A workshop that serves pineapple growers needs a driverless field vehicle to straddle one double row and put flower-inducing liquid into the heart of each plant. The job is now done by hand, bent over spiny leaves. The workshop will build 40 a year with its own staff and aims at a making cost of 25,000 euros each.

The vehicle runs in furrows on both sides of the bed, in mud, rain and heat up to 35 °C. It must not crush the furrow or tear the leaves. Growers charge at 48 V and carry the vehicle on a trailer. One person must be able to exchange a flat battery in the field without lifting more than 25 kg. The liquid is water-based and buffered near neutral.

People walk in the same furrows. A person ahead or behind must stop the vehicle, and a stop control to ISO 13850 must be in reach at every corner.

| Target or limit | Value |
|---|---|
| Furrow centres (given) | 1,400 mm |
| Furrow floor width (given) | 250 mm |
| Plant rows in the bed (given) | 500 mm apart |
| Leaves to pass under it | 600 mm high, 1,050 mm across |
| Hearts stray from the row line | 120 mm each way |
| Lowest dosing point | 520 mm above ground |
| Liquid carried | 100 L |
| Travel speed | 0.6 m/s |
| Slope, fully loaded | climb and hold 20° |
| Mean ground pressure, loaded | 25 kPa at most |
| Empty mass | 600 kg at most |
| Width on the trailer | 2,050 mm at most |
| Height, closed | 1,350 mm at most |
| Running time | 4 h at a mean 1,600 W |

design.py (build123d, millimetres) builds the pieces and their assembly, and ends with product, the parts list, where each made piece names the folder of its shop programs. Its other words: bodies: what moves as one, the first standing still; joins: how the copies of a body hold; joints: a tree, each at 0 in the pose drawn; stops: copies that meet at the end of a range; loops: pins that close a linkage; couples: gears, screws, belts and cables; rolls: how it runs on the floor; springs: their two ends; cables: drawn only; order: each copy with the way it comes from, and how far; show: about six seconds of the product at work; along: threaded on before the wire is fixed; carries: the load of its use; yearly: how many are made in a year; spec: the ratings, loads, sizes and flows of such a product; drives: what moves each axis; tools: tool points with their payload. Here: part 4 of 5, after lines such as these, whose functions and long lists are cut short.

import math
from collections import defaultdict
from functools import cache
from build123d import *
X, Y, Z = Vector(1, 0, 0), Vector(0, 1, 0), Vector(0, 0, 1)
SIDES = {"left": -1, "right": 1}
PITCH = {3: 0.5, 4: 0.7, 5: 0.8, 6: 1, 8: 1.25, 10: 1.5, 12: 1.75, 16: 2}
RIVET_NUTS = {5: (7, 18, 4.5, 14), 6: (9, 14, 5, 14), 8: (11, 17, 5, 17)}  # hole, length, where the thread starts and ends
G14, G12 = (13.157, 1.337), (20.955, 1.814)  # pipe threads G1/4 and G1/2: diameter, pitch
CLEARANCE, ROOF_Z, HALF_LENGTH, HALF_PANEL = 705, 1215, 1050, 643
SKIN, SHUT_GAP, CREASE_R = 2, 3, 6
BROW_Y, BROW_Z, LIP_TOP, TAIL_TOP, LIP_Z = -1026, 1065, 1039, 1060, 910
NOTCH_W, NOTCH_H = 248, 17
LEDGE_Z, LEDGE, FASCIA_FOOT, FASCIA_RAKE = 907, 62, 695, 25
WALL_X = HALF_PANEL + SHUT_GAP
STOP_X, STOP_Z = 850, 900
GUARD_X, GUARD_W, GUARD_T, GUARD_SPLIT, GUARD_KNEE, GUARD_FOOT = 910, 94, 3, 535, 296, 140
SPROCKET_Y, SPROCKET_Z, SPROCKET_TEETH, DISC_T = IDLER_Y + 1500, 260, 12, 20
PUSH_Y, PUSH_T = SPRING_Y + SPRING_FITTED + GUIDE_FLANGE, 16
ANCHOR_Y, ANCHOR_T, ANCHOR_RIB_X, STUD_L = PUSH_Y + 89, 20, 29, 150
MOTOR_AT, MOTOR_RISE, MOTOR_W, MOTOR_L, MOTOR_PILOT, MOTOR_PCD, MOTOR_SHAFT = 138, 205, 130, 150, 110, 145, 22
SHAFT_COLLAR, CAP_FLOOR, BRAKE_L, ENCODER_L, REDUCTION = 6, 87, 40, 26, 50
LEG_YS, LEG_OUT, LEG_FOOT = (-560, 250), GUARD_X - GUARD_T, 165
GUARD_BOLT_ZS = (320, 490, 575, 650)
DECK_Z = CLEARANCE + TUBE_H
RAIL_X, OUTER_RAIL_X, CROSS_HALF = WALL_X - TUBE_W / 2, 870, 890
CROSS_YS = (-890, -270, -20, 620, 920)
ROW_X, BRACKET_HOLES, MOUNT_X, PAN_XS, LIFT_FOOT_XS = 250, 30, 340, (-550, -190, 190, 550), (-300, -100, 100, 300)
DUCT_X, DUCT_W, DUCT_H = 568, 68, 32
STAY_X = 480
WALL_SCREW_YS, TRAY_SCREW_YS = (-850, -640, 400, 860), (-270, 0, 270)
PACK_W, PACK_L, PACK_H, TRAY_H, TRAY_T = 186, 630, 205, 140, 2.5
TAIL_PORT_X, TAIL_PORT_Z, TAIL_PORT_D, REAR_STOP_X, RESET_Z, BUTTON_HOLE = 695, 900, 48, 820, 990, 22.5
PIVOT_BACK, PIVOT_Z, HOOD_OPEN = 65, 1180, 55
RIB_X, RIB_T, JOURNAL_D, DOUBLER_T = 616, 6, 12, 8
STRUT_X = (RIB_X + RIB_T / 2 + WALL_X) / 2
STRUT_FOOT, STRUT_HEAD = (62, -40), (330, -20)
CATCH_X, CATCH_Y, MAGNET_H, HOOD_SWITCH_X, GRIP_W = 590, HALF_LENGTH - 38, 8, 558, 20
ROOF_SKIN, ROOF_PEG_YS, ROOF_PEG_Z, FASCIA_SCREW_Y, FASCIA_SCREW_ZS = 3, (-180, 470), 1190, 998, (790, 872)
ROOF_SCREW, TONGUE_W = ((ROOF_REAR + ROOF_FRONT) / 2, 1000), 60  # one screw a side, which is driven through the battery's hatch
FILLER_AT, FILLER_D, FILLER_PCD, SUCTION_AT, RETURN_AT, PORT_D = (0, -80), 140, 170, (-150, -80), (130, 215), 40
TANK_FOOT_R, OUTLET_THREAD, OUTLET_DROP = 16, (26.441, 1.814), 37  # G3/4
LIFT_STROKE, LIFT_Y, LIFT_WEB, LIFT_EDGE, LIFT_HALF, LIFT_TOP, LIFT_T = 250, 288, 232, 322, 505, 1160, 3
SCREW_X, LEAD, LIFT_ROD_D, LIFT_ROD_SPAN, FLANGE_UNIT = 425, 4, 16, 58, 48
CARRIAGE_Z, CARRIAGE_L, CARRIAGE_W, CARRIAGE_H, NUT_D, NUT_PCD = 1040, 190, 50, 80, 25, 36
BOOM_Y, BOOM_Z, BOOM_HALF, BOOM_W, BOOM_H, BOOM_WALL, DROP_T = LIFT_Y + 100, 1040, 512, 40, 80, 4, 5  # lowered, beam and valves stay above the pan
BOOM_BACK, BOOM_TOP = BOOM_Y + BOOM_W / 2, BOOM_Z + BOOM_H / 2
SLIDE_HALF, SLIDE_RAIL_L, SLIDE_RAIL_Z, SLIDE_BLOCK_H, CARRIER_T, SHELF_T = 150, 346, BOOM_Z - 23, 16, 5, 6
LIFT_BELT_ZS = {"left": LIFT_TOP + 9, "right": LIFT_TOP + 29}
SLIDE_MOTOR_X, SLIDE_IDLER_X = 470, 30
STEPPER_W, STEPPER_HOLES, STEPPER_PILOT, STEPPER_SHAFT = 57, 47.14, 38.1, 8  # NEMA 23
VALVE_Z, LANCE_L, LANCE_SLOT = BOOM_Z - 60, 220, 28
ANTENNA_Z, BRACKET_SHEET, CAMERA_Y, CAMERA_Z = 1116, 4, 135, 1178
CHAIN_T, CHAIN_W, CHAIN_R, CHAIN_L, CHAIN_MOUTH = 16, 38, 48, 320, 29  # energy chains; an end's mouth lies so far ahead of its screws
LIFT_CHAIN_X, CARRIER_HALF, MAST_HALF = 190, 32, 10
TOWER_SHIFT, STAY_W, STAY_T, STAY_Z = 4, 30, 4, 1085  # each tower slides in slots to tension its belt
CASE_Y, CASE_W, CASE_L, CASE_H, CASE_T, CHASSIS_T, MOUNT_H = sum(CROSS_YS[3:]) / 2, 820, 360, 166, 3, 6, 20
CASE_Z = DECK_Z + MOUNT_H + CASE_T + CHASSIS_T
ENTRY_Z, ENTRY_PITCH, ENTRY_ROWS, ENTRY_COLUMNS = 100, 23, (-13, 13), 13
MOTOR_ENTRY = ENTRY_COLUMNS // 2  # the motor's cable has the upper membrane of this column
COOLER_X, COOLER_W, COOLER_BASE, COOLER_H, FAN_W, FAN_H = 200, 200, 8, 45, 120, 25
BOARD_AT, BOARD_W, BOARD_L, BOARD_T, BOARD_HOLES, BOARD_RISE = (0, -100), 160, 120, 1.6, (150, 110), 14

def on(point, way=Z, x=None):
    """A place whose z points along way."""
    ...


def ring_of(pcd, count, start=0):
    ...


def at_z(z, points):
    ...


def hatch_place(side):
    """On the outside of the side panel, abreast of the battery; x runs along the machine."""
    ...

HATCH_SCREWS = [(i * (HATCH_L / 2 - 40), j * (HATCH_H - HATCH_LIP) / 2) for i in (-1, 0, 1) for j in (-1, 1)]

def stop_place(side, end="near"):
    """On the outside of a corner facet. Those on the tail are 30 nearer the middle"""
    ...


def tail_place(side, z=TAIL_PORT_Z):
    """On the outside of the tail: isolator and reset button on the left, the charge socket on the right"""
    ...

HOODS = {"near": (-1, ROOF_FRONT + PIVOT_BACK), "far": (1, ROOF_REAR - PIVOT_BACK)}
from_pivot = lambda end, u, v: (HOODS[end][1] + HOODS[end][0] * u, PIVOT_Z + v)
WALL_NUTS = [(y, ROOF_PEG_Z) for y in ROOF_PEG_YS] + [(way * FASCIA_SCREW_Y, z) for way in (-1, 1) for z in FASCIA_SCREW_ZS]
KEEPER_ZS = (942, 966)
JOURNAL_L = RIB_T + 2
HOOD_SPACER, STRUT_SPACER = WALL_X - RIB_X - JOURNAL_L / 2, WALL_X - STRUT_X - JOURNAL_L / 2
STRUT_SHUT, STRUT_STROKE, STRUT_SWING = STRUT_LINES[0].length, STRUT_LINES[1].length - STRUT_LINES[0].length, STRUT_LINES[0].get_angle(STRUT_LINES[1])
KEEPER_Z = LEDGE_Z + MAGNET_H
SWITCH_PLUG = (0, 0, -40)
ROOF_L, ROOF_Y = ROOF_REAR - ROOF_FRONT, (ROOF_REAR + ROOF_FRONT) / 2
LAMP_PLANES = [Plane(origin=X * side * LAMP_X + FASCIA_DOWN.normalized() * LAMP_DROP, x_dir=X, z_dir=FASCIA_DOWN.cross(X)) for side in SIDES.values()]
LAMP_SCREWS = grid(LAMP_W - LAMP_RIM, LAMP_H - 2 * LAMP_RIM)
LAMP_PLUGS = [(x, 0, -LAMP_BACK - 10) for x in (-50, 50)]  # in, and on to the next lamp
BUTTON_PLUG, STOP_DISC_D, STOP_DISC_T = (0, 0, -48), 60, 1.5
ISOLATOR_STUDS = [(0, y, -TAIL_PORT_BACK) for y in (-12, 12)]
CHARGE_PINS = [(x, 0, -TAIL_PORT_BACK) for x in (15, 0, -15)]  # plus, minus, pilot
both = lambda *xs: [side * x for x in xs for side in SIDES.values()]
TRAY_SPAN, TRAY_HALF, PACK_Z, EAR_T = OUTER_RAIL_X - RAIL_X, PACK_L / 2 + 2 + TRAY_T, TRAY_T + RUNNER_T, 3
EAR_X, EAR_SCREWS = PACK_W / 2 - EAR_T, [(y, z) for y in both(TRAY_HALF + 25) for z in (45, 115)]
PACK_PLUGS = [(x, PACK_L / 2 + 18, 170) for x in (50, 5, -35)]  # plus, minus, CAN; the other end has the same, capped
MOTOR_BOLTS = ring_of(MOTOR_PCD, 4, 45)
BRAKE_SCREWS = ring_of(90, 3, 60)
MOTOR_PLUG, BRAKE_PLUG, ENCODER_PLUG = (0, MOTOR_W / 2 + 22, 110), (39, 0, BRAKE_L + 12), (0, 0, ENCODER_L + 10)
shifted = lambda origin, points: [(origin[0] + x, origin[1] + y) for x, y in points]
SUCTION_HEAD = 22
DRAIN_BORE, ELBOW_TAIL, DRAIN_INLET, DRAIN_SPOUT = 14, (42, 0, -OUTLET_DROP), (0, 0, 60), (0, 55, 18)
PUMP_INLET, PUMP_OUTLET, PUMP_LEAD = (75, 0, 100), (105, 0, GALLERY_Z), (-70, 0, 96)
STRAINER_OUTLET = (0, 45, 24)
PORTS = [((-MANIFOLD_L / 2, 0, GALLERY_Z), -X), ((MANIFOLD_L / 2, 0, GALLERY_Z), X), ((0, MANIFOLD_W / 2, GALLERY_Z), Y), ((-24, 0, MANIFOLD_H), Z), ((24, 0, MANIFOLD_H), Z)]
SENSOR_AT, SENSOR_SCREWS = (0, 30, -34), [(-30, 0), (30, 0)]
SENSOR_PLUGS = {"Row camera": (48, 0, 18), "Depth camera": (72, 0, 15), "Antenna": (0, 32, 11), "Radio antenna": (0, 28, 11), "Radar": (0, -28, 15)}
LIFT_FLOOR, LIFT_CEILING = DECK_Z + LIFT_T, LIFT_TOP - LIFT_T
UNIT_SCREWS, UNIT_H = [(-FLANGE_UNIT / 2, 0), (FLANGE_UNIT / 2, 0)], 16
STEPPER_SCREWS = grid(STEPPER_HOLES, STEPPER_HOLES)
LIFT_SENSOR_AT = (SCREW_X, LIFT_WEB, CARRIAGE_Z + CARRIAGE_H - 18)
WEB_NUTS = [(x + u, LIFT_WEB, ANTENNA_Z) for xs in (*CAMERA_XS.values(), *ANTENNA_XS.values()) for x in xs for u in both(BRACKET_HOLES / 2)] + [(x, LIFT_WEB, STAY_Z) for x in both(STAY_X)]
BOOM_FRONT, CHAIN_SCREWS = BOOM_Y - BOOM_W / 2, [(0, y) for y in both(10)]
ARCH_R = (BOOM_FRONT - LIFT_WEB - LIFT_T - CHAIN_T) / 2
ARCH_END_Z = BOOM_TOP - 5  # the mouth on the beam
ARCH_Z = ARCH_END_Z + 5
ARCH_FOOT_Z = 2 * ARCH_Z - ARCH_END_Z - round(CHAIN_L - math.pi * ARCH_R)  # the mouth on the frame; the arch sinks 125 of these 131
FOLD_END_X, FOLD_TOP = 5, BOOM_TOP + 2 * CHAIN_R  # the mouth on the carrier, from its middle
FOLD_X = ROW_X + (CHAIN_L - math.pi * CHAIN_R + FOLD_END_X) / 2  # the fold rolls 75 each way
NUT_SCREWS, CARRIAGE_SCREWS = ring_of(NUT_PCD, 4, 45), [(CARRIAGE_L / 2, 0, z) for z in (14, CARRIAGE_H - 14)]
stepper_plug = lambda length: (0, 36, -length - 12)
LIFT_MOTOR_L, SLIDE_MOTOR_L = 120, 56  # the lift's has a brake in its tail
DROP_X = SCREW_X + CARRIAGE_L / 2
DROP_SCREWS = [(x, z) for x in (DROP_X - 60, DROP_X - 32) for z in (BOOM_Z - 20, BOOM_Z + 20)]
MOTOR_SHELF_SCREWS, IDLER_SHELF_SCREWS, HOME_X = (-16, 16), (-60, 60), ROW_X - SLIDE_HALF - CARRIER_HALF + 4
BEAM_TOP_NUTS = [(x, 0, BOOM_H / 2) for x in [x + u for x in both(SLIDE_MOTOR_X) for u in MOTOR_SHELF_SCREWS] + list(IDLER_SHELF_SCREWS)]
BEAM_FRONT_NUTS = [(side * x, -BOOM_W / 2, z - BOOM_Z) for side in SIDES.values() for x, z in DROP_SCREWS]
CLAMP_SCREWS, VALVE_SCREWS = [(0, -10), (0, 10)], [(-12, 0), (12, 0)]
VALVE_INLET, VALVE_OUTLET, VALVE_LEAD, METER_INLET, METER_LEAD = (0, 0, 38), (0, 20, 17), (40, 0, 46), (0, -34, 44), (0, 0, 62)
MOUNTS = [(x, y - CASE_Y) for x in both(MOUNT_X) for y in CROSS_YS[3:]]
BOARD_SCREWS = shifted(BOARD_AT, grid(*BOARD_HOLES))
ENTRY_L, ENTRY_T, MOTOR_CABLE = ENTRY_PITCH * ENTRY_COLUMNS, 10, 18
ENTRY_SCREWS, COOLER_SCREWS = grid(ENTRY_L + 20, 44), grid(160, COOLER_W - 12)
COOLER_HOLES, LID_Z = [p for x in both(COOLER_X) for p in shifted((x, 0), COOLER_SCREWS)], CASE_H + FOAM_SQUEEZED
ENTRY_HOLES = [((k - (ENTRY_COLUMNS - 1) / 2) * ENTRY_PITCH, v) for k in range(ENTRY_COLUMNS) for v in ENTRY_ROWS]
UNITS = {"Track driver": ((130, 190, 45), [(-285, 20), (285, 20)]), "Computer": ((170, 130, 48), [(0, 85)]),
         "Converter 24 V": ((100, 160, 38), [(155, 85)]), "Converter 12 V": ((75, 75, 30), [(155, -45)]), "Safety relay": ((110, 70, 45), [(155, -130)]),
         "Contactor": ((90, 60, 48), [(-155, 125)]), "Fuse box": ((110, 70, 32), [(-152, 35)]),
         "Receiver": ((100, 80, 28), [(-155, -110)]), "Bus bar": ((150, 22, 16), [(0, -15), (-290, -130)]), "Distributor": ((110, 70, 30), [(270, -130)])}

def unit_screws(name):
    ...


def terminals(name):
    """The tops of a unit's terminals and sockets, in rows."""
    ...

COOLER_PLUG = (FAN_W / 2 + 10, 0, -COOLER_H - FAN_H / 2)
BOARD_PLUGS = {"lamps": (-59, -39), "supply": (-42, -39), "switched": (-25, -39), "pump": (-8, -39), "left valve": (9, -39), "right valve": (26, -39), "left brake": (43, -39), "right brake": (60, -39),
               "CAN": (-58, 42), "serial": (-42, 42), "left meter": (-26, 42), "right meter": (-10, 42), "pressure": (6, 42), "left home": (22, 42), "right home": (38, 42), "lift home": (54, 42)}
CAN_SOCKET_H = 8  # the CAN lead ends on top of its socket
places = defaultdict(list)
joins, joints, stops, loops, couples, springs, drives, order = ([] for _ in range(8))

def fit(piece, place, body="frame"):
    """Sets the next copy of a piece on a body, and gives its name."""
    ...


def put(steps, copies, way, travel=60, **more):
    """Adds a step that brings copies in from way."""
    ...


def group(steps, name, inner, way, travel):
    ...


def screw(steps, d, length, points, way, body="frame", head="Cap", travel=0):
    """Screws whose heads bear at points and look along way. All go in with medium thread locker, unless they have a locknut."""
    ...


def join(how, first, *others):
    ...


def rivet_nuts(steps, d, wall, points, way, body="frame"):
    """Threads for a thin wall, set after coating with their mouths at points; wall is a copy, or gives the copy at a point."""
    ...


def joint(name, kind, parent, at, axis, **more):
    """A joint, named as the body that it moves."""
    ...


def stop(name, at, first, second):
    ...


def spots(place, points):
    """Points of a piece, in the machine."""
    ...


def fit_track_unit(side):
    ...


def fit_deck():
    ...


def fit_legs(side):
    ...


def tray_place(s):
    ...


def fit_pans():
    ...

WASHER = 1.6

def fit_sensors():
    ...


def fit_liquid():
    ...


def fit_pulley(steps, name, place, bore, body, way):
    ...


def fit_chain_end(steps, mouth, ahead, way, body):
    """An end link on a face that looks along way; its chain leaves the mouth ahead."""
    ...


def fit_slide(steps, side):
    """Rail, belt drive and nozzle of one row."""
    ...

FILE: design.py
def fit_tower(steps, side):
    """Lead screw, rods and carriage of one end of the lift; gives the screw's joint and pulley."""
    s, body, inner = SIDES[side], f"{side} lead screw", []
    at = lambda z, dx=0: Vector(s * SCREW_X + dx, LIFT_Y, z)
    place, rod_xs = on(at(CARRIAGE_Z), Z, X * s), both(LIFT_ROD_SPAN)
    carriage = put(inner, fit("Carriage", place, "lift"), Z)
    for z, way in ((CARRIAGE_Z, -Z), (CARRIAGE_Z + CARRIAGE_H, Z)):
        join("glue", carriage, *put(inner, [fit("Ball bushing", on(at(z, dx), -way), "lift") for dx in rod_xs], way, 45))  # retaining compound
    spindle, nut = put(inner, [fit("Lead screw", Pos(at(LIFT_FLOOR)), body), fit("Lead nut", place * Pos(0, 0, CARRIAGE_H), "lift")], Z, 340)
    screw(inner, 5, 20, spots(place, at_z(CARRIAGE_H + 10, NUT_SCREWS)), Z, "lift")
    rods = put(inner, [fit("Lift rod", Pos(at((LIFT_FLOOR + LIFT_CEILING) / 2, dx))) for dx in rod_xs], -Z, 100)
    ends = ((LIFT_FLOOR, Z), (LIFT_CEILING, -Z))
    for z, way in ends:
        join("press", rods[0], put(inner, fit("Lift buffer" if way == Z else "Top buffer", on(at(z, rod_xs[0]), way)), -way, 40))
        join("press", spindle, put(inner, [fit("Flange unit", on(at(z), way, X)), fit("Flange unit ring", on(at(z) + way, way), body)], -way, 70)[1])  # held by the ring's set screws
    group(steps, f"{side} tower", inner, Y, 80)
    for z, way in ends:
        screw(steps, 8, 16, [at(z, dx) - way * LIFT_T for dx in rod_xs], -way, head="Button")
        screw(steps, 6, 20, [at(z, dx) - way * LIFT_T for dx, _ in UNIT_SCREWS], -way, head="Button")
        steps.append({"put": [fit("Locknut M6", on(at(z, dx) + way * 8, way, Y)) for dx, _ in UNIT_SCREWS], "path": [list(way * 10), [0, 60, 0]]})
    joint(body, "hinge", "frame", at(LIFT_FLOOR), Z)
    couples.append({"follows": body, "drive": "lift", "ratio": -360 / LEAD, "between": [spindle, nut], "unit": True})
    return body, fit_pulley(steps, "Screw pulley", on(at(LIFT_BELT_ZS[side]), Z * -s, X * s), 12, body, Z)

def fit_lift():
    steps, beam, face = [], [], on((0, LIFT_Y, LIFT_CEILING), Z, -Y)
    joint("lift", "slide", "frame", (0, LIFT_Y, CARRIAGE_Z), Z, range=[-LIFT_STROKE, 0])
    joint("lift rotor", "hinge", "frame", face.position, Z)
    rivet_nuts(steps, 6, put(steps, fit("Lift frame", Pos()), Z), WEB_NUTS, -Y)
    for x in both(LIFT_CHAIN_X):
        fit_chain_end(steps, (x, LIFT_WEB + LIFT_T, ARCH_FOOT_Z), Z, Y, "frame")
    towers = {side: fit_tower(steps, side) for side in SIDES}
    motor = put(steps, [fit("Lift motor", face), fit("Lift motor rotor", face, "lift rotor")], -Z, 50)
    screw(steps, 5, 12, spots(face, at_z(LIFT_T, STEPPER_SCREWS)), Z)
    wheel = fit_pulley(steps, "Double pulley", on((0, LIFT_Y, LIFT_BELT_ZS["left"]), Z, Y), STEPPER_SHAFT, "lift rotor", Z)
    for side, s in SIDES.items():
        belt = fit("Lift belt", Pos(s * SCREW_X / 2, LIFT_Y, LIFT_BELT_ZS[side]))
        steps.append({"put": [belt], "in_place": "wound"})  # an endless belt, put on with the screw's pulley and tensioned by sliding the tower
        couples.append({"follows": "lift rotor", "drive": towers[side][0], "between": [wheel, towers[side][1]], "belt": belt})
    put(steps, fit("Lift sensor", on(LIFT_SENSOR_AT, -Y)), -Y, 40)
    drives.append({"joint": "lift", "by": motor, "rated": 500, "peak": 600, "speed": 20, "brake": True})  # the driver's limit spares the ball bushings
    tube = put(beam, fit("Spray beam", Pos(0, BOOM_Y, BOOM_Z), "lift"), Z)
    for d, points, way in ((5, BEAM_TOP_NUTS, Z), (6, BEAM_FRONT_NUTS, -Y)):
        rivet_nuts(beam, d, tube, spots(Pos(0, BOOM_Y, BOOM_Z), points), way, "lift")
    put(beam, fit("Idler shelf", Pos(0, BOOM_Y, BOOM_TOP), "lift"), Z)
    screw(beam, 5, 16, [(x, BOOM_Y, BOOM_TOP + SHELF_T) for x in IDLER_SHELF_SCREWS], Z, "lift")
    for side, s in SIDES.items():
        fit_slide(beam, side)
        put(beam, fit(f"{side.title()} drop bracket", Pos(), "lift"), -Y, 30)
        screw(beam, 6, 16, [(s * x, BOOM_FRONT - DROP_T, z) for x, z in DROP_SCREWS], -Y, "lift", "Button")
    group(steps, "spray beam", beam, Y, 80)
    for s in SIDES.values():
        screw(steps, 6, 16, [(s * (DROP_X + DROP_T), LIFT_Y + y, CARRIAGE_Z + z) for _, y, z in CARRIAGE_SCREWS], X * s, "lift")
    group(order, "lift unit", steps, Z, 120)
    screw(order, 6, 16, [(x, LEG_YS[1], LIFT_FLOOR) for x in LIFT_FOOT_XS], Z, head="Button", travel=LIFT_TOP - DECK_Z + 15)
    put(order, [fit("Lift stay", Pos(x, 0, 0)) for x in both(STAY_X)], Vector(0, -1, 1).normalized(), 60)
    screw(order, 6, 16, [(x, CROSS_YS[2], DECK_Z + STAY_T) for x in both(STAY_X)], Z, head="Button")
    screw(order, 6, 16, [(x, LIFT_WEB - STAY_T, STAY_Z) for x in both(STAY_X)], -Y, head="Button")


CASE_AT = Vector(0, CASE_Y, CASE_Z)


def fit_controls():
    steps, case_at = [], Pos(CASE_AT)
    put(order, [fit("Box mount", Pos(x, CASE_Y + y, DECK_Z)) for x, y in MOUNTS], Z, 20)
    case = put(steps, fit("Control box", case_at), Z)
    ends = {s: put(steps, fit("Box end", case_at * on((s * CASE_W / 2, 0, 0), Z, X * s)), X * s, 20) for s in SIDES.values()}
    join("weld", case, *ends.values())  # TIG, tight all round
    inner = []
    chassis = put(inner, fit("Mounting plate", case_at), Z)
    join("press", chassis, *put(inner, [fit("Standoff", Pos(p)) for p in spots(case_at, at_z(-CHASSIS_T, BOARD_SCREWS))], -Z, 20))
    put(inner, fit("Controller board", case_at * Pos(*BOARD_AT, BOARD_RISE - CHASSIS_T)), Z)
    screw(inner, 3, 6, spots(case_at, at_z(BOARD_RISE - CHASSIS_T + BOARD_T, BOARD_SCREWS)), Z)
    for name, (_, middles) in UNITS.items():
        put(inner, [fit(name, case_at * Pos(*middle)) for middle in middles], Z)
        screw(inner, 4, 8, spots(case_at, at_z(3, [p for middle in middles for p in shifted(middle, unit_screws(name))])), Z)
    for s in SIDES.values():
        plate = case_at * on((s * (CASE_W / 2 + CASE_T), 0, ENTRY_Z), X * s, Y * s)
        rivet_nuts(steps, 5, ends[s], spots(plate, at_z(0, ENTRY_SCREWS)), X * s)
        put(steps, fit("Entry plate", plate), X * s, 20)
        screw(steps, 5, 20, spots(plate, at_z(ENTRY_T, ENTRY_SCREWS)), X * s)
    group(steps, "mounting plate", inner, Z, CASE_H + 10)
    put(steps, [fit("Cooler", case_at * on((s * COOLER_X, 0, -CHASSIS_T - CASE_T), Z, X * s)) for s in SIDES.values()], -Z, 20)
    screw(steps, 4, 16, spots(case_at, at_z(-CHASSIS_T - CASE_T - COOLER_BASE, COOLER_HOLES)), -Z, travel=COOLER_H + 20)
    group(order, "control box", steps, Z, 90)
    put(order, [fit("Lid pillar", case_at * Pos(x, y, 0)) for x, y in MOUNTS], Z, 20)
    steps, top = [], case_at * Pos(0, 0, LID_Z)
    join("glue", put(steps, fit("Box lid", top), Z), put(steps, fit("Lid gasket", top), -Z, 40))
    group(order, "box lid", steps, Z, 40)
    put(order, [fit("Sealing washer", top * Pos(x, y, SKIN)) for x, y in MOUNTS], Z, 10)
    screw(order, 6, 16, spots(top, at_z(SKIN + WASHER, MOUNTS)), Z, head="Button")


def fit_side_shell(side):
    s, steps, title = SIDES[side], [], side.title()
    wall = put(steps, fit(f"{title} shell wall", Pos()), Z)
    join("press", wall, *put(steps, [fit("Clinch nut", on((s * (WALL_X + SKIN), y, z), X * s)) for y, z in WALL_NUTS], X * s, 10))
    for end in HOODS:
        pivot, foot = (Vector(s * (WALL_X + SKIN + DOUBLER_T / 2), *from_pivot(end, *spot)) for spot in ((0, 0), STRUT_FOOT))
        join("weld", wall, put(steps, fit("Doubler", on(pivot, X, foot - pivot)), X * s, 20))
    inner, ledge = [], hatch_place(s).offset(-SKIN)
    panel, frame = put(inner, fit(f"{title} side panel", Pos()), Z), put(inner, fit("Hatch frame", ledge.location), -ledge.z_dir, 20)
    join("weld", panel, frame)  # stitched from behind
    join("press", frame, *put(inner, [fit("Clinch nut", on(p, -ledge.z_dir)) for p in spots(ledge.location, at_z(-SKIN, HATCH_SCREWS))], -ledge.z_dir, 10))
    group(steps, f"{side} panel", inner, Z, 40)
    for name, way in (("nose", Vector(s * 0.3, -1, 0.1)), ("tail", Vector(s * 0.3, 1, 0.1))):
        join("weld", put(steps, fit(f"{title} {name} cap", Pos()), way.normalized(), 60), wall, panel)  # TIG corner seams, ground flush
    join("weld", wall, panel)
    for name, seat in [("Stop button", stop_place(s, end)) for end in HOODS] + [("Reset button", tail_place(s, RESET_Z))] * (s < 0):
        if name == "Stop button":
            put(steps, fit("Stop disc", seat.location), seat.z_dir, 60)
        put(steps, fit(name, seat.offset(STOP_DISC_T if name == "Stop button" else 0).location), seat.z_dir, 60)
        put(steps, fit("Stop button nut", on(seat.origin - seat.z_dir * SKIN, -seat.z_dir)), -seat.z_dir, 50)
    seat = tail_place(s)
    put(steps, fit("Isolator" if s < 0 else "Charge socket", seat.location), seat.z_dir, 70)
    put(steps, fit("Panel nut", on(seat.origin - seat.z_dir * SKIN, -seat.z_dir)), -seat.z_dir, 65)
    screw(steps, 6, 10, [(s * WALL_X, y, ROOF_PEG_Z) for y in ROOF_PEG_YS], -X * s)  # their heads are the roof's pegs
    group(order, f"{side} shell", steps, Z, 150)
    screw(order, 6, 16, [(s * RAIL_X, y, DECK_Z + SKIN) for y in WALL_SCREW_YS], Z, head="Button")


def fit_battery(side):
    """The pack slides straight in on its runners, until its ears meet the tray's flanges."""
    s, steps = SIDES[side], []
    tray, hatch = tray_place(s), hatch_place(s)
    put(order, fit("Battery", tray * Pos(0, 0, PACK_Z)), X * s, 280)
    screw(order, 8, 20, spots(tray, [(PACK_W / 2, y, z) for y, z in EAR_SCREWS]), X * s, head="Button")
    join("glue", put(steps, fit("Hatch", hatch.location), hatch.z_dir), put(steps, fit("Hatch pull", hatch.location), hatch.z_dir, 30))  # bedded in polyurethane
    group(order, f"{side} hatch", steps, hatch.z_dir, 40)
    screw(order, 6, 10, spots(hatch.location, at_z(0, HATCH_SCREWS)), hatch.z_dir, head="Button")


def fit_fascia(end):
    """Gives the catch magnets."""
    way, steps = HOODS[end][0], []
    place = on((0, way * HALF_LENGTH, LEDGE_Z), Z, X * -way)
    put(steps, fit("Fascia", place), Z)
    for plane in LAMP_PLANES:
        lamp = place * plane.location
        join("glue", *put(steps, [fit("Lamp housing", lamp), fit("Lamp lens", lamp)], Plane(lamp).z_dir, 40))  # potted by the lamp's maker
        screw(steps, 4, 8, spots(lamp, at_z(-SKIN, LAMP_SCREWS)), -Plane(lamp).z_dir)
    magnets = put(steps, [fit("Catch magnet", Pos(x, way * CATCH_Y, LEDGE_Z)) for x in both(CATCH_X)], Z, 20)
    screw(steps, 5, 8, [(x, way * CATCH_Y, LEDGE_Z - SKIN) for x in both(CATCH_X)], -Z)
    switch = Vector(way * HOOD_SWITCH_X, way * CATCH_Y, LEDGE_Z)
    put(steps, fit("Hood switch", Pos(switch)), Z, 50)
    put(steps, fit("Switch nut", on(switch - Z * SKIN, -Z)), -Z, 42)
    group(order, f"{end} fascia", steps, Y * way, 130)
    for s in SIDES.values():
        screw(order, 6, 10, [(s * (WALL_X - SKIN), way * FASCIA_SCREW_Y, z) for z in FASCIA_SCREW_ZS], -X * s, head="Button")
    return magnets


def fit_hood(end, magnets):
    (way, pivot_y), body, steps, pins = HOODS[end], f"{end} hood", [], []
    place = lambda x: on((x, pivot_y, PIVOT_Z), Z, X * way)
    panel = put(steps, fit(f"{end.title()} hood", place(0), body), Z)
    join("weld", panel, *put(steps, [fit(f"{end.title()} hood rib", place(x), body) for x in both(RIB_X)], -Z, 60))  # stitched
    join("weld", panel, put(steps, fit("Grip bar", on((0, way * (HALF_LENGTH - SKIN), LIP_Z + NOTCH_H), Z, X * way), body), -Y * way, 30))
    joint(body, "hinge", "frame", (0, pivot_y, PIVOT_Z), X * way, range=[0, HOOD_OPEN], holds_by="hand")  # the gas struts hold it open, its weight and the magnets shut
    for (side, s), magnet in zip(SIDES.items(), magnets):
        tube, rod, out, face = f"{end} {side} strut", f"{end} {side} strut rod", X * s, s * (RIB_X - RIB_T / 2)
        keeper = put(steps, fit("Keeper", on((face, way * CATCH_Y, KEEPER_Z), Z, out), body), -out, 30)
        screw(steps, 5, 8, [(face - s * SKIN, way * CATCH_Y, z) for z in KEEPER_ZS], -out, body)
        foot, head = (Vector(s * STRUT_X, *from_pivot(end, *spot)) for spot in (STRUT_FOOT, STRUT_HEAD))
        put(steps, fit("Strut bush", on(head - out * (STRUT_SPACER + JOURNAL_L / 2), out), body), out, 30)
        kind = "Locking" if (end, side) == ("near", "right") else end.title()
        strut = put(steps, [fit(f"{kind} strut {part}", on(foot, head - foot, X), mover) for part, mover in (("tube", tube), ("rod", rod))], out, 30)
        put(steps, fit("Wide washer", on(head + out * JOURNAL_L / 2, out), body), out, 10)
        screw(steps, 6, 25, [head + out * (JOURNAL_L / 2 + WASHER)], out, body, "Button")
        put(steps, [fit("Strut bush", on((s * WALL_X, foot.Y, foot.Z), -out)), fit("Hood bush", on((s * WALL_X, pivot_y, PIVOT_Z), -out))], out, 20)
        pins += [(foot - out * JOURNAL_L / 2, -out, 30), (Vector(s * (RIB_X - JOURNAL_L / 2), pivot_y, PIVOT_Z), -out, 45)]
        joint(tube, "hinge", "frame", foot, X * way, range=[-1, STRUT_SWING + 1])
        joint(rod, "slide", tube, foot, (head - foot).normalized(), range=[0, STRUT_STROKE])
        loops.append({"between": [rod, body], "at": list(head), "axis": list(X)})
        stop(body, 0, keeper, magnet)
        stop(body, HOOD_OPEN, *strut)
    group(order, body, steps, Z, 330)
    for point, way_in, length in pins:
        order.append({"put": [fit("Wide washer", on(point, way_in))], "path": [list(way_in * 40), [0, -way * 40, 0], [0, 0, 100]]})
        screw(order, 6, length, [point + way_in * WASHER], way_in, head="Button")


def fit_roof():
    """It lifts off for work on pump, cameras and lift."""
    steps, place = [], Pos(0, ROOF_Y, ROOF_Z - ROOF_SKIN)
    frame = put(steps, fit("Roof frame", place), Z)
    for s in SIDES.values():
        join("press", frame, put(steps, fit("Clinch nut", on((s * (WALL_X - SKIN), *ROOF_SCREW), -X * s)), -X * s, 10))
    join("glue", frame, put(steps, fit("Roof", place), Z, 20))  # elastic polyurethane, whose bond line is left off
    group(order, "roof", steps, Z, 250)
    for s in SIDES.values():
        screw(order, 6, 10, [(s * (WALL_X + SKIN), *ROOF_SCREW)], X * s, head="Button")


def fit_guards(side):
    s = SIDES[side]
    for name, zs in (("top", GUARD_BOLT_ZS[2:]), ("skirt", GUARD_BOLT_ZS[:2])):
        put(order, fit(f"{side.title()} guard {name}", Pos()), X * s, 110)
        screw(order, 8, 20, [(s * GUARD_X, y, z) for y in LEG_YS for z in zs], X * s, head="Button")


fit_deck()
for side in SIDES:
    fit_legs(side)
    fit_track_unit(side)
fit_pans()
fit_liquid()
fit_lift()
fit_sensors()
fit_controls()
for side in SIDES:
    fit_side_shell(side)
for end in HOODS:
    fit_hood(end, fit_fascia(end))
fit_roof()
for side in SIDES:
    fit_battery(side)
    fit_guards(side)

# ---------------------------------------------------------------- harness and hoses
#
# Rail            Source                                    Current         Feeds
# 48 V            two packs, plus bar, isolator             70 A, 160 peak  fuse box; 25 mm2, and back by the minus bar
# 48 V switched   125 A fuse, contactor                     2 x 80 A peak   track drivers; 16 mm2
# 48 V small      20 A fuse                                 13 A            24 V converter; 4 mm2
# charge          socket, its own 50 A fuse, plus bar       40 A            packs, with the isolator open; 10 mm2, and back by the minus bar
# 24 V            48 V converter, four fused outputs        25 A            safety relay with its sensors; board; 12 V converter; fans
# 24 V switched   contacts of the safety relay              10 A and 7 A    steppers by the distributor; pump, valves and brakes by the board
# 12 V            24 V converter                            8 A             computer, which powers the cameras; receiver, which powers the antennas
# 5 V, 3.3 V      the board's regulators                    0.5 A           flow meters, pressure sensor, microcontroller
#
# Part            Driver or input                           Cable
# track motors    track drivers                             3 x 10 mm2, screened, 18 across, through the shell wall
# encoders        track drivers                             8 cores, beside the motor's
# brakes          board outputs, 1 A, fused 2 A each        2 x 0.75 mm2, beside the motor's
# steppers        own drivers and encoders, 3 A each        2 x 1 mm2 and CAN; to the beam in energy chains
# lift's brake    the lift motor's driver, 0.4 A            within the motor
# pump            board output, 3.8 A, fused 5 A            2 x 1.5 mm2
# valves          board outputs, 0.4 A, fused 1 A each      2 x 0.5 mm2, in the energy chains
# lamps           board output, 2 A, fused 3 A              2 x 0.75 mm2, from lamp to lamp
# fans            24 V converter, 0.25 A each               2 x 0.5 mm2
# sensors         board inputs                              3 x 0.25 mm2
# stop buttons    an input of the safety relay each         4 x 0.5 mm2; any of the four, or the radio stop, drops the contactor and the switched 24 V,
#                                                           and the brakes close; nothing starts again until the reset button is pressed and let go
# radars          an input of the safety relay each         5 x 0.34 mm2; a person in a track's way, ahead or behind, stops it likewise
# hood switches   an input of the safety relay each         4 x 0.34 mm2; so does an open hood, and a plug in the charge socket by its pilot contact
#
# At the board each pin-out has its own series of plug: supply XT30, safety contact GMSTB 7.62, outputs MSTB 5.08, CAN MC 3.81,
# 24 V sensors Micro-Fit 3.0, 5 V sensors XH 2.5, serial link PH 2.0
# Plugs, lugs and the ties that hold the runs are left off, and a grey or orange lead carries all its cores

cables = []
RED, BLACK, ORANGE, GREY, HOSE = "red rubber", "black rubber", "orange rubber", "grey rubber", "blue rubber"


def laid(radius, corners, body="frame"):
    """Points and directions along a run that bends round its corners."""
    corners = [Vector(p) for p in corners]
    ways = [(b - a).normalized() for a, b in zip(corners, corners[1:])]
    run = [(corners[0], ways[0])]
    for corner, before, after in zip(corners[1:], ways, ways[1:]):
        half = math.radians(before.get_angle(after)) / 2
        if half > 0.01:
            back, bulge = radius * math.tan(half), radius * (1 / math.cos(half) - 1)
            run += [(corner - before * back, before), (corner + (after - before).normalized() * bulge, (before + after).normalized()), (corner + after * back, after)]
    run.append((corners[-1], ways[-1]))
    return [[body, [round(v, 2) for v in point], [round(v, 4) for v in way]] for k, (point, way) in enumerate(run) if not k or (point - run[k - 1][0]).length > 0.1]


def cable(d, finish, *corners, then=(), bend=4):
    """A run on the frame, which bends at so many diameters; then gives its points beyond."""
    cables.append({"d": d, "finish": finish, "through": laid(bend * d, corners) + list(then)})


def socket(name, k, copy=0):
    """A terminal of a unit in the control box, or one of the board's plugs."""
    if name == "board":
        return CASE_AT + Vector(*BOARD_AT, BOARD_RISE - CHASSIS_T + BOARD_T) + Vector(*BOARD_PLUGS[k], CAN_SOCKET_H if k == "CAN" else 0)
    return CASE_AT + Vector(*UNITS[name][1][copy]) + Vector(terminals(name)[k])


def above(point, z):
    return Vector(*tuple(point)[:2], z)


def link(d, finish, level, a, b):
    """A lead that bridges two terminals in the control box."""
    a, b = socket(*a), socket(*b)
    cable(d, finish, a, above(a, CASE_AT.Z + level), above(b, CASE_AT.Z + level), b)


def leave(s, terminal, column, x, row=1):
    """Corners from a terminal, through a membrane of the entry plate, out to x. The upper row faces the shell wall's window."""
    start, (y, z) = socket(*terminal), ENTRY_HOLES[2 * column + row]
    y, z = CASE_Y + y, CASE_AT.Z + ENTRY_Z + z
    return [start, above(start, z), (s * (CASE_W / 2 - 25), y, z), (s * abs(x), y, z)]


def ducted(s, terminal, column, to_y):
    """From the lower row down into the duct, and along it; two columns share a lane."""
    x, z = DUCT_X + 9 * (column // 2 - 3), DECK_Z + 11 + 11 * (column % 2)
    corners = leave(s, terminal, column, x, 0)
    return [*corners, (s * x, corners[-1][1] - 110, z), (s * x, to_y, z)]


def plug_of(piece, k, point, way, stand):
    """The last two corners of a lead: in front of a socket, and on it."""
    return spots(places[piece][k], [Vector(point) + way * stand, point])


for d, finish, level, a, b in (
        (9, RED, 125, ("Fuse box", 4), ("Contactor", 0)), (7, RED, 150, ("Fuse box", 2), ("Bus bar", 3, 1)),
        (8, RED, 135, ("Contactor", 2), ("Track driver", 9, 0)), (8, RED, 150, ("Contactor", 2), ("Track driver", 5, 1)),
        (8, BLACK, 135, ("Bus bar", 0), ("Track driver", 4, 0)), (8, BLACK, 135, ("Bus bar", 5), ("Track driver", 0, 1)),
        (5, RED, 140, ("Fuse box", 7), ("Converter 24 V", 3)), (5, BLACK, 72, ("Bus bar", 3), ("Converter 24 V", 0)),
        (6, GREY, 76, ("Converter 24 V", 1), ("Converter 12 V", 2)), (8, GREY, 126, ("Converter 24 V", 2), ("Safety relay", 15)),
        (7, GREY, 148, ("Converter 24 V", 4), ("board", "supply")), (7, GREY, 128, ("Safety relay", 0), ("board", "switched")),
        (6, GREY, 100, ("Safety relay", 5), ("Distributor", 0)), (5, GREY, 156, ("Safety relay", 14), ("Contactor", 1)),
        (6, GREY, 100, ("Converter 12 V", 3), ("Computer", 5)), (5, GREY, 100, ("Converter 12 V", 0), ("Receiver", 5)),
        (5, GREY, 78, ("Receiver", 4), ("Computer", 0)), (5, GREY, 140, ("Receiver", 2), ("Safety relay", 1)), (4, GREY, 76, ("Computer", 1), ("board", "serial")),
        (5, GREY, 143, ("board", "CAN"), ("Distributor", 4)), (5, GREY, 76, ("Distributor", 5), ("Track driver", 1, 1)), (5, GREY, 157, ("Distributor", 6), ("Track driver", 3, 0)),
        (5, GREY, 135, ("Distributor", 7), ("Safety relay", 4))):
    link(d, finish, level, a, b)

WEB_RUN_Y, WEB_RUN_Z, BOOM_RUN_Y, LOOP_X, LOOP_Z = LIFT_WEB + LIFT_T + CHAIN_T / 2, DECK_Z + 60, BOOM_FRONT - CHAIN_T / 2, LIFT_CHAIN_X / 2, BOOM_Z - 55
FOLD_ZS, BRACKET_RUN_Z = (BOOM_TOP + CHAIN_T / 2, FOLD_TOP + CHAIN_T / 2), ANTENNA_Z + SENSOR_AT[1]


def arch(side, lane=0):
    """Through a lift chain."""
    x, top = SIDES[side] * (LIFT_CHAIN_X + lane), ARCH_Z + ARCH_R
    run = laid(ARCH_R, [(x, WEB_RUN_Y, ARCH_FOOT_Z), (x, WEB_RUN_Y, top), (x, BOOM_RUN_Y, top), (x, BOOM_RUN_Y, ARCH_END_Z)])
    return [*run[:-1], ["lift", *run[-1][1:]]]


def fold(side, lane=0):
    """Through a slide chain."""
    s, y, (low, high) = SIDES[side], BOOM_Y + lane, FOLD_ZS
    run = laid(CHAIN_R, [(s * ROW_X, y, low), (s * (FOLD_X + CHAIN_R), y, low), (s * (FOLD_X + CHAIN_R), y, high), (s * (ROW_X + FOLD_END_X), y, high)], "lift")
    return [*run[:-1], [f"{side} nozzle", *run[-1][1:]]]


def chained(side, d, finish, lane, start, piece, point, way):
    """From start along the web's back and through the lift chain to a piece on the beam, or on through the slide chain to a piece of the nozzle's."""
    s, radius = SIDES[side], 4 * d
    near, end = plug_of(piece, s > 0, point, way, radius + 6)
    x, z, high = s * (LIFT_CHAIN_X + lane), WEB_RUN_Z + 1.5 * lane, FOLD_ZS[1]
    drop, riser = [(x, BOOM_RUN_Y, ARCH_END_Z - CHAIN_MOUTH), (x, BOOM_RUN_Y, LOOP_Z - lane)], Vector(s * (LOOP_X - lane), BOOM_RUN_Y - 10 + lane, LOOP_Z - lane)
    if piece == "Slide motor":
        beyond = laid(radius, [*drop, *[(s * (SLIDE_MOTOR_X + 20), y, riser.Z) for y in (BOOM_RUN_Y, near.Y)], near, end], "lift")
    elif piece == "Home sensor":
        beyond = laid(radius, [*drop, riser, above(riser, near.Z), near, end], "lift")
    else:
        tail, turn, y = s * (ROW_X - CHAIN_MOUTH), s * (ROW_X - 80 + lane), BOOM_Y + lane
        beyond = (laid(radius, [*drop, riser, above(riser, FOLD_ZS[0] + 3), (turn, y, FOLD_ZS[0]), (tail, y, FOLD_ZS[0])], "lift") + fold(side, lane)
                  + laid(radius, [(tail, y, high), (turn, y, high), (turn, near.Y, high), above(near, BOOM_TOP + 20), near, end], f"{side} nozzle"))
    cable(d, finish, *start, (start[-1][0], WEB_RUN_Y, z), (x, WEB_RUN_Y, z), (x, WEB_RUN_Y, ARCH_FOOT_Z - CHAIN_MOUTH), then=arch(side, lane) + beyond)


def overhead(s, terminal, column, piece, k, y=0):
    """Up the web's edge and in along the brackets, to an antenna, or at y behind a camera and round to its side."""
    near, end = plug_of(piece, k, SENSOR_PLUGS[piece], *((X, 28) if y else (Y, 18)))
    run = ducted(s, terminal, column, LIFT_WEB + 20 - 8 * column)
    run += [(s * (LIFT_HALF + 7), run[-1][1], BRACKET_RUN_Z), (s * (LIFT_HALF - 55), y or near.Y, BRACKET_RUN_Z)]
    cable(*((6, GREY) if y else (4, BLACK)), *run, *[(near.X, y, BRACKET_RUN_Z)] * bool(y), near, end)


RELAY_INPUTS = {"left": {"stop": (12, 7), "radar": (6, 13)}, "right": {"stop": (16, 10), "radar": (17, 11)}}  # front, rear
for k, (side, s) in enumerate(SIDES.items()):
    # Into the side shell: battery, track drive, and the rear radar and stop button
    for column, (d, finish, terminal) in enumerate(((5, GREY, ("Track driver", 4 * k, k)), (9, BLACK, ("Bus bar", 1 + 3 * k)), (9, RED, ("Bus bar", 2 + 3 * k, 1)))):
        x, y, z = PACK_PLUGS[2 - column]
        near, end = plug_of("Battery", k, (x, s * y, z), Y * s, 100)
        cable(d, finish, *leave(s, terminal, column, near.X), near, end)
    near, end = plug_of("Motor brake", k, BRAKE_PLUG, Z, 22)
    beside = Vector(s * 812, SPROCKET_Y - 55, near.Z)
    cable(5, GREY, *leave(s, ("board", f"{side} brake"), 3, beside.X), above(beside, DECK_Z), beside, near, end)
    near, end = plug_of("Motor encoder", k, ENCODER_PLUG, Z, 110)
    cable(6, GREY, *leave(s, ("Track driver", 5 + 4 * k, k), 4, near.X), near, end)
    near, end = plug_of("Motor stator", k, MOTOR_PLUG, Z, 150)
    cable(MOTOR_CABLE, ORANGE, *leave(s, ("Track driver", 2, k), MOTOR_ENTRY, near.X), near, end, bend=3.3)
    for column, kind, piece, point, way, y in ((7, "radar", "Radar", SENSOR_PLUGS["Radar"], -Y, -840), (8, "stop", "Stop button", BUTTON_PLUG, -Z, -780)):
        front, rear = (("Safety relay", terminal) for terminal in RELAY_INPUTS[side][kind])
        near, end = plug_of(piece, 2 * k + 1, point, way, 30)
        cable(5, GREY, *leave(s, rear, column, near.X), near, end)
        near, end = plug_of(piece, 2 * k, point, way, 30)
        run = ducted(s, front, column + 3, y + 100)  # and out through the wall's front window
        cable(5, GREY, *run, (run[-1][0], y, STOP_Z - 40), (near.X, y, STOP_Z - 40), near, end)
    near, end = plug_of("Cooler", k, COOLER_PLUG, X, 180)
    cable(4, GREY, *leave(s, ("Converter 24 V", 5), 12, near.X, 0), near, end)
    overhead(s, ("Computer", 6 + 5 * k), 4, "Row camera", k, CAMERA_Y + 20)
    overhead(s, ("Receiver", k), 5, "Antenna", k)

    cables += [{"d": CHAIN_T, "finish": "black plastic", "through": run} for run in (arch(side), fold(side))]
    for column, (d, lane, terminal, piece, point, way) in enumerate((
            (4, -12, ("board", f"{side} home"), "Home sensor", (0, 0, 32), Z), (4, -7.5, ("board", f"{side} meter"), "Flow meter", METER_LEAD, Z),
            (4, 7.5, ("board", f"{side} valve"), "Valve", VALVE_LEAD, Z), (6, 12.5, ("Distributor", 1 + k), "Slide motor", stepper_plug(SLIDE_MOTOR_L), Y))):
        chained(side, d, GREY, lane, ducted(s, terminal, column, BOOM_Y), piece, point, way)
    near, end = plug_of("Dosing fitting", 1 - k, (0, 0, 26), Z, 45)
    chained(side, 10, HOSE, 0, [end, near, (s * (LIFT_HALF + 35), near.Y, WEB_RUN_Z)], "Flow meter", METER_INLET, -Y)

overhead(-1, ("Computer", 7), 6, "Depth camera", 0, CAMERA_Y + 28)
overhead(1, ("Receiver", 3), 6, "Radio antenna", 0)
for s, d, terminal, column, piece, point in ((-1, 7, "pump", 7, "Pump", PUMP_LEAD), (1, 4, "pressure", 7, "Pressure sensor", (0, 0, 58)), (1, 4, "lift home", 8, "Lift sensor", (0, 0, 22))):
    near, end = plug_of(piece, 0, point, Z, 35)
    run = ducted(s, ("board", terminal), column, near.Y)
    cable(d, GREY, *run, above(run[-1], near.Z), near, end)
near, end = plug_of("Lift motor", 0, stepper_plug(LIFT_MOTOR_L), Y, 30)
run = ducted(1, ("Distributor", 3), 9, BOOM_Y)
cable(6, GREY, *run, *[(x, WEB_RUN_Y + 10, WEB_RUN_Z + 30) for x in (run[-1][0], near.X)], near, end)

# Lamps: from the board to each left lamp, and on to the right one
for first, second, run in ((0, 1, ducted(-1, ("board", "lamps"), 8, -880)), (3, 2, leave(-1, ("board", "lamps"), 12, 470))):
    facing = (first + 1) % 2
    near, end = plug_of("Lamp housing", first, LAMP_PLUGS[1 - facing], -Z, 30)
    cable(5, GREY, *run, *([(run[-1][0], -940, near.Z)] if first == 0 else []), near, end)
    cable(5, GREY, *plug_of("Lamp housing", first, LAMP_PLUGS[facing], -Z, 25)[::-1], *plug_of("Lamp housing", second, LAMP_PLUGS[1 - facing], -Z, 25))
for k, run in enumerate((ducted(-1, ("Safety relay", 8), 9, -820), leave(1, ("Safety relay", 9), 12, HOOD_SWITCH_X))):
    near, end = plug_of("Hood switch", k, SWITCH_PLUG, -Z, 20)
    cable(4, GREY, *run, near - Y * math.copysign(50, near.Y), near, end)

# In the tails: plus bar to the isolator and on to the fuse box, reset button, and the charge socket's plus, minus and pilot
for stud, terminal, column in zip(ISOLATOR_STUDS, (("Bus bar", 0, 1), ("Fuse box", 0)), (9, 10)):
    near, end = plug_of("Isolator", 0, stud, -Z, 30)
    cable(9, RED, *leave(-1, terminal, column, TAIL_PORT_X + 12 * (10 - column)), near, end)
cable(5, GREY, *leave(-1, ("Safety relay", 2), 11, TAIL_PORT_X - 15), *plug_of("Reset button", 0, BUTTON_PLUG, -Z, 30))
for column, (pin, (d, finish, terminal)) in enumerate(zip(CHARGE_PINS, ((7, RED, ("Fuse box", 3)), (7, BLACK, ("Bus bar", 2)), (4, GREY, ("Safety relay", 3)))), 9):
    near, end = plug_of("Charge socket", 0, pin, -Z, 30)
    cable(d, finish, *leave(1, terminal, column, near.X), near, end)

# Tubes: strainer to pump, pump to manifold, relief valve back to the tank, and the tank's outlet to the drain valve
near, end = plug_of("Strainer", 0, STRAINER_OUTLET, Y, 50)
start = plug_of("Suction fitting", 0, (0, 0, 30), Z, 0)[0]
cable(16, HOSE, start, above(start, near.Z), near, end)
cable(12, HOSE, plug_of("Pump fitting", 0, (0, 0, 30), Z, 0)[0], plug_of("Tube fitting", 0, (0, 0, 26), Z, 0)[0])
near, end = plug_of("Return pipe", 0, (0, 0, 28), Z, 60)
start = plug_of("Relief valve", 0, (0, 0, 72), Z, 0)[0]
cable(12, HOSE, start, above(start, near.Z), near, end)
start, end = plug_of("Outlet elbow", 0, ELBOW_TAIL, X, 0)[0], plug_of("Drain valve", 0, DRAIN_INLET, Z, 0)[0]
cable(20, HOSE, start, (end.X, start.Y, start.Z), end)

# ---------------------------------------------------------------- list of pieces

STEEL, STRONG = "mild steel S235", "structural steel S355"
SHEET, ALLOY = "aluminium 5052-H32", "aluminium 6061-T6"
WHITE, GREEN, FRAME, ZINC = "#e6e6f0 paint", "#4db351 paint", "#1e1e20 paint", "zinc steel"
MOTOR = "brushless motor 48 V 1500 W 3000 rpm, 4.8 Nm rated, 9.6 Nm peak, IP65"
REDUCER = "right-angle planetary reducer 50:1, 250 Nm rated, 500 Nm peak, hollow output 40"
LAMP = "LED lamp 24 V 12 W, flush, IP67"
NEAR_STRUT, FAR_STRUT = (f"gas strut 18/8, {newtons} N, with eyes" for newtons in (250, 140))
LOCKING_STRUT, LEAD_SCREW = f"{NEAR_STRUT} and locking sleeve", "stainless lead screw Tr16x4 with bronze flange nut"
LIFT_MOTOR, SLIDE_MOTOR = (f"closed-loop stepper motor NEMA 23 {torque} Nm 24 V 3 A with {brake}driver, encoder, long shaft and M5 face, IP65"
                           for torque, brake in ((2, "spring-applied brake 1 Nm, "), (1.2, "")))


def made(material, finish, **more):
    return {"material": material, "finish": finish, **more}


def bought(name, finish, grams, **more):
    return {"bought": name, "finish": finish, "grams": grams, **more}


def tapped(d, depth, points, way=-Z, pitch=None, male=False):
    return [{"male": male, "d": d, "pitch": pitch or PITCH[d], "from": list(Vector(p)), "to": list(Vector(p) + way * depth)} for p in points]


def rivet_nut(d, kind, grams):
    start, end = RIVET_NUTS[d][2:]
    return bought(f"knurled rivet nut M{d}, flush, {kind} end", ZINC, grams, threads=tapped(d, end - start, [(0, 0, -start)]))


def pipe(thread, depth=0, point=None, way=None):
    """A port's pipe thread, or that of a fitting, which has no arguments but the size."""
    return tapped(thread[0], depth, [point], way, thread[1]) if depth else tapped(thread[0], 10, [(0, 0, 0)], pitch=thread[1], male=True)


pieces = {
    "Left side panel": made(SHEET, WHITE),
    "Left nose cap": made(SHEET, WHITE),
    "Left tail cap": made(SHEET, WHITE),
    "Left shell wall": made(SHEET, WHITE),
    "Left guard skirt": made(SHEET, WHITE),
    "Left guard top": made(SHEET, GREEN),
    "Right side panel": made(SHEET, WHITE),
    "Right nose cap": made(SHEET, WHITE),
    "Right tail cap": made(SHEET, WHITE),
    "Right shell wall": made(SHEET, WHITE),
    "Right guard skirt": made(SHEET, WHITE),
    "Right guard top": made(SHEET, GREEN),
    "Near hood": made(SHEET, GREEN),
    "Far hood": made(SHEET, GREEN),
    "Near hood rib": made(SHEET, GREEN),
    "Far hood rib": made(SHEET, GREEN),
    "Grip bar": made(SHEET, GREEN),
    "Roof": made("ASA", "#e6e6f0 plastic"),
    "Roof frame": made(SHEET, WHITE),
    "Fascia": made(SHEET, WHITE),
    "Lamp housing": bought(LAMP, "black plastic", 380, threads=tapped(4, 7, at_z(0, LAMP_SCREWS), Z)),

    "Lamp lens": bought(LAMP, "#9a9ca4 plastic", 35, material="PC"),
    "Stop button": bought("emergency stop switch 22 mm, two NC contacts, 24 V 3 A, IP67", "#8c1c24 plastic", 45, threads=tapped(22, 14, [(0, 0, 0)], pitch=1, male=True)),
    "Stop disc": bought("yellow backing disc 60x1.5 for emergency stop switch 22 mm", "yellow plastic", 4, material="PC"),
    "Reset button": bought("reset push button 22 mm with start-warning buzzer, 24 V, IP67", "blue plastic", 45, threads=tapped(22, 14, [(0, 0, 0)], pitch=1, male=True)),
    "Stop button nut": bought("ring nut M22x1", "black plastic", 3, threads=tapped(22, 6, [(0, 0, 6)], pitch=1)),
    "Hood bush": made("stainless steel 303", "stainless steel"),
    "Strut bush": made("stainless steel 303", "stainless steel"),
    "Near strut tube": bought(NEAR_STRUT, "black paint", 130),
    "Near strut rod": bought(NEAR_STRUT, "chrome", 95),
    "Locking strut tube": bought(LOCKING_STRUT, "black paint", 130),
    "Locking strut rod": bought(LOCKING_STRUT, "chrome", 160),
    "Far strut tube": bought(FAR_STRUT, "black paint", 130),
    "Far strut rod": bought(FAR_STRUT, "chrome", 95),
    "Hatch": made(SHEET, WHITE),
    "Hatch pull": bought("recessed pull 120 x 56", "#e6e6f0 plastic", 25, material="ASA"),
    "Hatch frame": made(SHEET, WHITE),
    "Doubler": made(SHEET, WHITE),
    "Isolator": bought("battery isolator switch 48 V 250 A, panel mount, IP66", "black plastic", 280, threads=tapped(TAIL_PORT_D, 14, [(0, 0, 0)], pitch=1.5, male=True)),
    "Charge socket": bought("charge socket 58 V 50 A with pilot contact and cap, touch-safe, IP67", "black plastic", 160, threads=tapped(TAIL_PORT_D, 14, [(0, 0, 0)], pitch=1.5, male=True)),
    "Panel nut": bought("ring nut M48x1.5", "black plastic", 10, threads=tapped(TAIL_PORT_D, 8, [(0, 0, 8)], pitch=1.5)),
    "Rivet nut M5": rivet_nut(5, "closed", 3),
    "Rivet nut M6": rivet_nut(6, "open", 4),
    "Rivet nut M8": rivet_nut(8, "open", 6),
    "Keeper": made(STEEL, ZINC),
    "Catch magnet": bought("rubber-faced pot magnet 25 x 8, M5, 35 N", "black paint", 25, threads=tapped(5, MAGNET_H - 1, [(0, 0, 0)], Z)),
    "Hood switch": bought("fail-safe inductive sensor M12x1, 24 V, two channels, IP67", "nickel", 30, threads=tapped(12, 30, [(0, 0, 0)], pitch=1, male=True)),
    "Switch nut": bought("sensor nut M12x1", "nickel", 4, threads=tapped(12, 4, [(0, 0, 4)], pitch=1)),
    "Clinch nut": {"bought": "CLINCH M6"},
    "Wide washer": bought("washer ISO 7093 6.4x18x1.6", ZINC, 3),
    "Leg": made(STEEL, FRAME),
    "Gusset": made(STEEL, FRAME),
    "Inner cross": made(STEEL, FRAME),
    "Front rail": made(STEEL, FRAME),
    "Middle rail": made(STEEL, FRAME),
    "Rear rail": made(STEEL, FRAME),
    "Battery tray": made(STEEL, FRAME),
    "Battery runner": made("acetal (POM)", "black plastic"),
    "Runner screw": {"bought": "ISO10642 M5x10", "finish": ZINC},
    "Main cross": made(STRONG, FRAME),
    "Tow eye": made(STEEL, FRAME),
    "Front pan": made("PP", "black plastic"),
    "Rear pan": made("PP", "black plastic"),
    "Leaf shield": made("PP", "black plastic"),
    "Cable duct": made(SHEET, "aluminium"),
    "Battery": bought("LiFePO4 battery pack 48 V 75 Ah with protection board, fuse and thermistors, slide-in case, IP65", "#2a3f66 paint", 38000),
    "Track": bought("rubber track 200x60x68, steel-cored", "#3b322d rubber", 29000, material="rubber NR"),
    "Track beam": made(STEEL, FRAME),
    "Outrigger": made(STEEL, FRAME),
    "Tapped pad": made(STEEL, FRAME),
    "Leg pad": made(STEEL, FRAME),
    "Pilot pin": bought("spring pin ISO 8752 16x24", "blackened steel", 22),
    "Rocker bracket": made(STEEL, FRAME),
    "Rocker plate": made(STEEL, FRAME),
    "Rocker boss": made(STEEL, FRAME),
    "Rocker bush": bought("flanged bronze bush 20x25x25", "bronze", 45, material="sintered bronze"),
    "Rocker pin": made("steel C45", "blackened steel"),
    "Pivot O-ring": {"bought": "ORING 32x4"},
    "Grease nipple": bought("grease nipple DIN 71412 A M6", ZINC, 3, threads=tapped(6, 5, [(0, 0, 0)], male=True)),
    "Roller": made("steel C45", ZINC),
    "Axle": made("steel C45", ZINC),
    "Dust collar": made("stainless steel 303", "stainless steel"),
    "Roller seal": bought("double-lip shaft seal 28x47x7", "black rubber", 12, material="rubber NBR"),
    "Roller bearing inner": bought("ball bearing 6204-2RS 20x47x14", "steel", 38),
    "Roller bearing outer": bought("ball bearing 6204-2RS 20x47x14", "steel", 68),
    "Idler hub": made("steel C45", ZINC),
    "Idler disc": made(STRONG, FRAME),
    "Fork cheek": made(STEEL, FRAME),
    "Fork back": made(STEEL, FRAME),
    "Guide rod": made(STRONG, "chrome"),
    "Guide plate": made(STEEL, FRAME),
    "Guide sleeve": made(STEEL, FRAME),
    "Guide bush": bought("bronze bush 30x38x30 with grease grooves, 0.25 of play", "bronze", 110, material="phosphor bronze"),
    "Rod wiper": bought("rod wiper seal 30x38x7", "black rubber", 6, material="rubber NBR"),
    "Anchor": made(STEEL, FRAME),
    "Spring seat": made(STEEL, ZINC),
    "Push plate": made(STRONG, ZINC, threads=tapped(16, PUSH_T, [(0, 0, 0)], Y)),
    "Recoil spring": made("spring steel", "black paint"),
    "Spring guide": made("acetal (POM)", "black plastic"),
    "Rod washer": bought("heavy washer 13x28x3", ZINC, 11),
    "Axle washer": bought("heavy washer DIN 7349 13x30x6", ZINC, 27),
    "Tension stud": {"bought": f"ROD M16x{STUD_L}"},
    "Tension nut": {"bought": "ISO4032 M16"},
    "Jam nut": {"bought": "ISO4035 M16"},
    "Left drive cheek": made(STEEL, FRAME),
    "Right drive cheek": made(STEEL, FRAME),
    "Sprocket": made("steel C45", "black paint"),
    "Sprocket hub": made("steel C45", ZINC),
    "Sprocket shaft": made("alloy steel 42CrMo4", "blackened steel"),
    "Key": bought("parallel key DIN 6885 A 12x8x56", "steel", 40),
    "Seal sleeve": made("stainless steel 420", "stainless steel"),
    "Bearing shim": bought("bearing shim ring 70x80x1", "steel", 9),
    "End plate": made(STEEL, ZINC),
    "Bearing housing": made("steel C45", ZINC),
    "Bearing cap": made(ALLOY, "aluminium"),
    "Shaft bearing inner": bought("ball bearing 6208-2RS 40x80x18", "steel", 130),
    "Shaft bearing outer": bought("ball bearing 6208-2RS 40x80x18", "steel", 240),
    "Shaft seal": bought("double-lip shaft seal 50x65x8", "black rubber", 20, material="rubber NBR"),
    "Housing O-ring": {"bought": "ORING 80x2.5"},
    "Reducer case": bought(REDUCER, "grey paint", 8400, threads=tapped(8, 18, [(MOTOR_RISE, u, MOTOR_AT + v) for u, v in MOTOR_BOLTS], -X)),
    "Reducer output": bought(REDUCER, "steel", 900),
    "Reducer input": bought(REDUCER, "steel", 900),
    "Motor stator": bought(MOTOR, "black paint", 5600, threads=tapped(5, 14, at_z(MOTOR_L, BRAKE_SCREWS))),
    "Motor rotor": bought(MOTOR, "steel", 2100),
    "Motor brake": bought("spring-applied brake 8 Nm 24 V 25 W with latching hand release, IP65", "dark grey paint", 1500, threads=tapped(4, 12, at_z(BRAKE_L, ring_of(64, 2, 90)))),
    "Motor encoder": bought("hollow-shaft encoder 1024 lines with Hall tracks, 5 V, IP67", "aluminium", 130),
    "Tank tray": made(SHEET, "aluminium"),
    "Tank": made("HDPE", "#e9e4d0 plastic"),
    "Strap pad": made("foam", "black foam"),
    "Tank strap": made("stainless steel 304", "stainless steel"),
    "Filler ring": bought("sprayer tank filler ring 140 with gasket", "black plastic", 130, material="PP", threads=tapped(FILLER_D, 12, [(0, 0, 22)], pitch=4, male=True)),
    "Filler lid": bought("vented sprayer tank lid 140", "black plastic", 110, material="PP", threads=tapped(FILLER_D, 12, [(0, 0, 22)], pitch=4)),
    "Filler washer": bought("washer ISO 7093 4.3x12x1, A4", "stainless steel", 1, material="stainless steel 316"),
    "Locknut M4": {"bought": "ISO10511 M4"},
    "Locknut M6": {"bought": "ISO7040 M6"},
    "Suction pipe": bought("suction pipe with foot screen, tank grommet and port G1/2", "black plastic", 85, material="PP", threads=pipe(G12, 12, (0, 0, SUCTION_HEAD), -Z)),
    "Return pipe": bought("return pipe with tank grommet and push-in socket 12", "black plastic", 50, material="PP"),
    "Suction grommet": bought("suction pipe with foot screen, tank grommet and port G1/2", "black rubber", 22, material="rubber EPDM"),
    "Return grommet": bought("return pipe with tank grommet and push-in socket 12", "black rubber", 22, material="rubber EPDM"),
    "Tank outlet": bought("flat tank outlet G3/4 with gasket", "black plastic", 12, material="PP", threads=tapped(OUTLET_THREAD[0], 14, [(0, 0, 0)], pitch=OUTLET_THREAD[1], male=True)),
    "Outlet elbow": bought("hose elbow with union nut G3/4", "black plastic", 30, material="PP", threads=pipe(OUTLET_THREAD, 16, (0, 0, 0), -Z)),
    "Drain valve": bought("angle ball cock DN15 with lever and hose tails", "black plastic", 130, material="PP"),
    "Pump": bought("diaphragm pump 24 V 90 W, 10 L/min, 4.8 bar, on rubber feet", "black paint", 2600, threads=pipe(G12, 14, PUMP_INLET, -Z) + pipe(G12, 14, PUMP_OUTLET, -X)),
    "Strainer": bought("angle strainer G1/2, 80 mesh, screw cap, push-in socket 16", "blue plastic", 95, material="PP", threads=pipe(G12)),
    "Pump fitting": bought("push-in fitting G1/2 for tube 12", "black plastic", 15, material="PP", threads=pipe(G12)),
    "Suction fitting": bought("push-in fitting G1/2 for tube 16", "black plastic", 18, material="PP", threads=pipe(G12)),
    "Tube fitting": bought("push-in fitting G1/4 for tube 12", "stainless steel", 35, material="stainless steel 316", threads=pipe(G14)),
    "Dosing fitting": bought("push-in fitting G1/4 for tube 10", "stainless steel", 30, material="stainless steel 316", threads=pipe(G14)),
    "Manifold": made("acetal (POM)", "white plastic", threads=[t for point, way in PORTS for t in pipe(G14, 11, point, -way)]),
    "Relief valve": bought("relief valve G1/4, 3 bar, push-in socket 12", "stainless steel", 130, material="stainless steel 316", threads=pipe(G14)),
    "Pressure sensor": bought("pressure sensor G1/4, 0 to 6 bar, 5 V", "stainless steel", 90, material="stainless steel 316", threads=pipe(G14)),
    "Valve": bought("solenoid valve G1/4, 24 V 10 W, normally shut", "stainless steel", 330, material="stainless steel 316",
                    threads=pipe(G14, 11, VALVE_INLET, -Z) + pipe(G14, 11, VALVE_OUTLET, -Y) + tapped(4, 10, at_z(0, VALVE_SCREWS), Z)),
    "Flow meter": bought("turbine flow sensor G1/4, 6 L/min, 5 V, push-in socket 10", "black plastic", 45, material="PP", threads=pipe(G14)),
    "Lance": bought("sprayer hose drop G1/4, 220 long", "black plastic", 45, material="TPU", threads=pipe(G14) + pipe(G14, 11, (0, 0, LANCE_L), -Z)),
    "Nozzle": bought("anti-drip full-cone nozzle G1/4", "yellow plastic", 10, material="PP", threads=pipe(G14)),
    "Sensor bracket": made(SHEET, "aluminium"),
    "Camera bracket": made(SHEET, "aluminium"),
    "Left radar bracket": made(SHEET, FRAME),
    "Right radar bracket": made(SHEET, FRAME),
    "Row camera": bought("GigE camera with ring light, 12 V 8 W, IP67", "dark grey paint", 260),
    "Depth camera": bought("depth camera 12 V 4 W, IP65", "black paint", 170),
    "Antenna": bought("GNSS antenna 5 V", "white plastic", 70),
    "Radio antenna": bought("radio antenna 868 MHz, low profile", "black plastic", 80),
    "Radar": bought("safety radar sensor for persons, 24 V 3 W, 4 m, two channels, IP67", "black plastic", 180),
    "Home sensor": bought("inductive sensor M12x1, short, 24 V, 4 mm on all metals", "nickel", 25, threads=tapped(12, 10, [(0, 0, 0)], pitch=1, male=True)),
    "Lift sensor": bought("inductive sensor M12x1, 24 V, 4 mm on all metals", "nickel", 30, threads=tapped(12, 29, [(0, 0, 0)], pitch=1, male=True)),
    "Lift frame": made(STEEL, FRAME, threads=tapped(12, LIFT_T, [LIFT_SENSOR_AT], Y, 1)),
    "Lift stay": made(STEEL, ZINC),
    "Lift rod": made("hardened shaft steel", "chrome"),
    "Carriage": made(ALLOY, "aluminium"),
    "Ball bushing": bought("linear ball bushing LM16UU, stainless, sealed", "stainless steel", 70),
    "Lift buffer": bought("rubber buffer sleeve 16x26x22", "black rubber", 8, material="rubber NR"),
    "Top buffer": bought("rubber buffer sleeve 16x26x36", "black rubber", 13, material="rubber NR"),
    "Lead screw": bought(LEAD_SCREW, "stainless steel", 560),
    "Lead nut": bought(LEAD_SCREW, "bronze", 180),
    "Flange unit": bought("flange bearing unit KFL001", "zinc", 60),
    "Flange unit ring": bought("flange bearing unit KFL001", "steel", 16),
    "Lift motor": bought(LIFT_MOTOR, "black paint", 1500, threads=tapped(5, 10, at_z(0, STEPPER_SCREWS))),
    "Lift motor rotor": bought(LIFT_MOTOR, "steel", 230),
    "Slide motor": bought(SLIDE_MOTOR, "black paint", 750, threads=tapped(5, 10, at_z(0, STEPPER_SCREWS))),
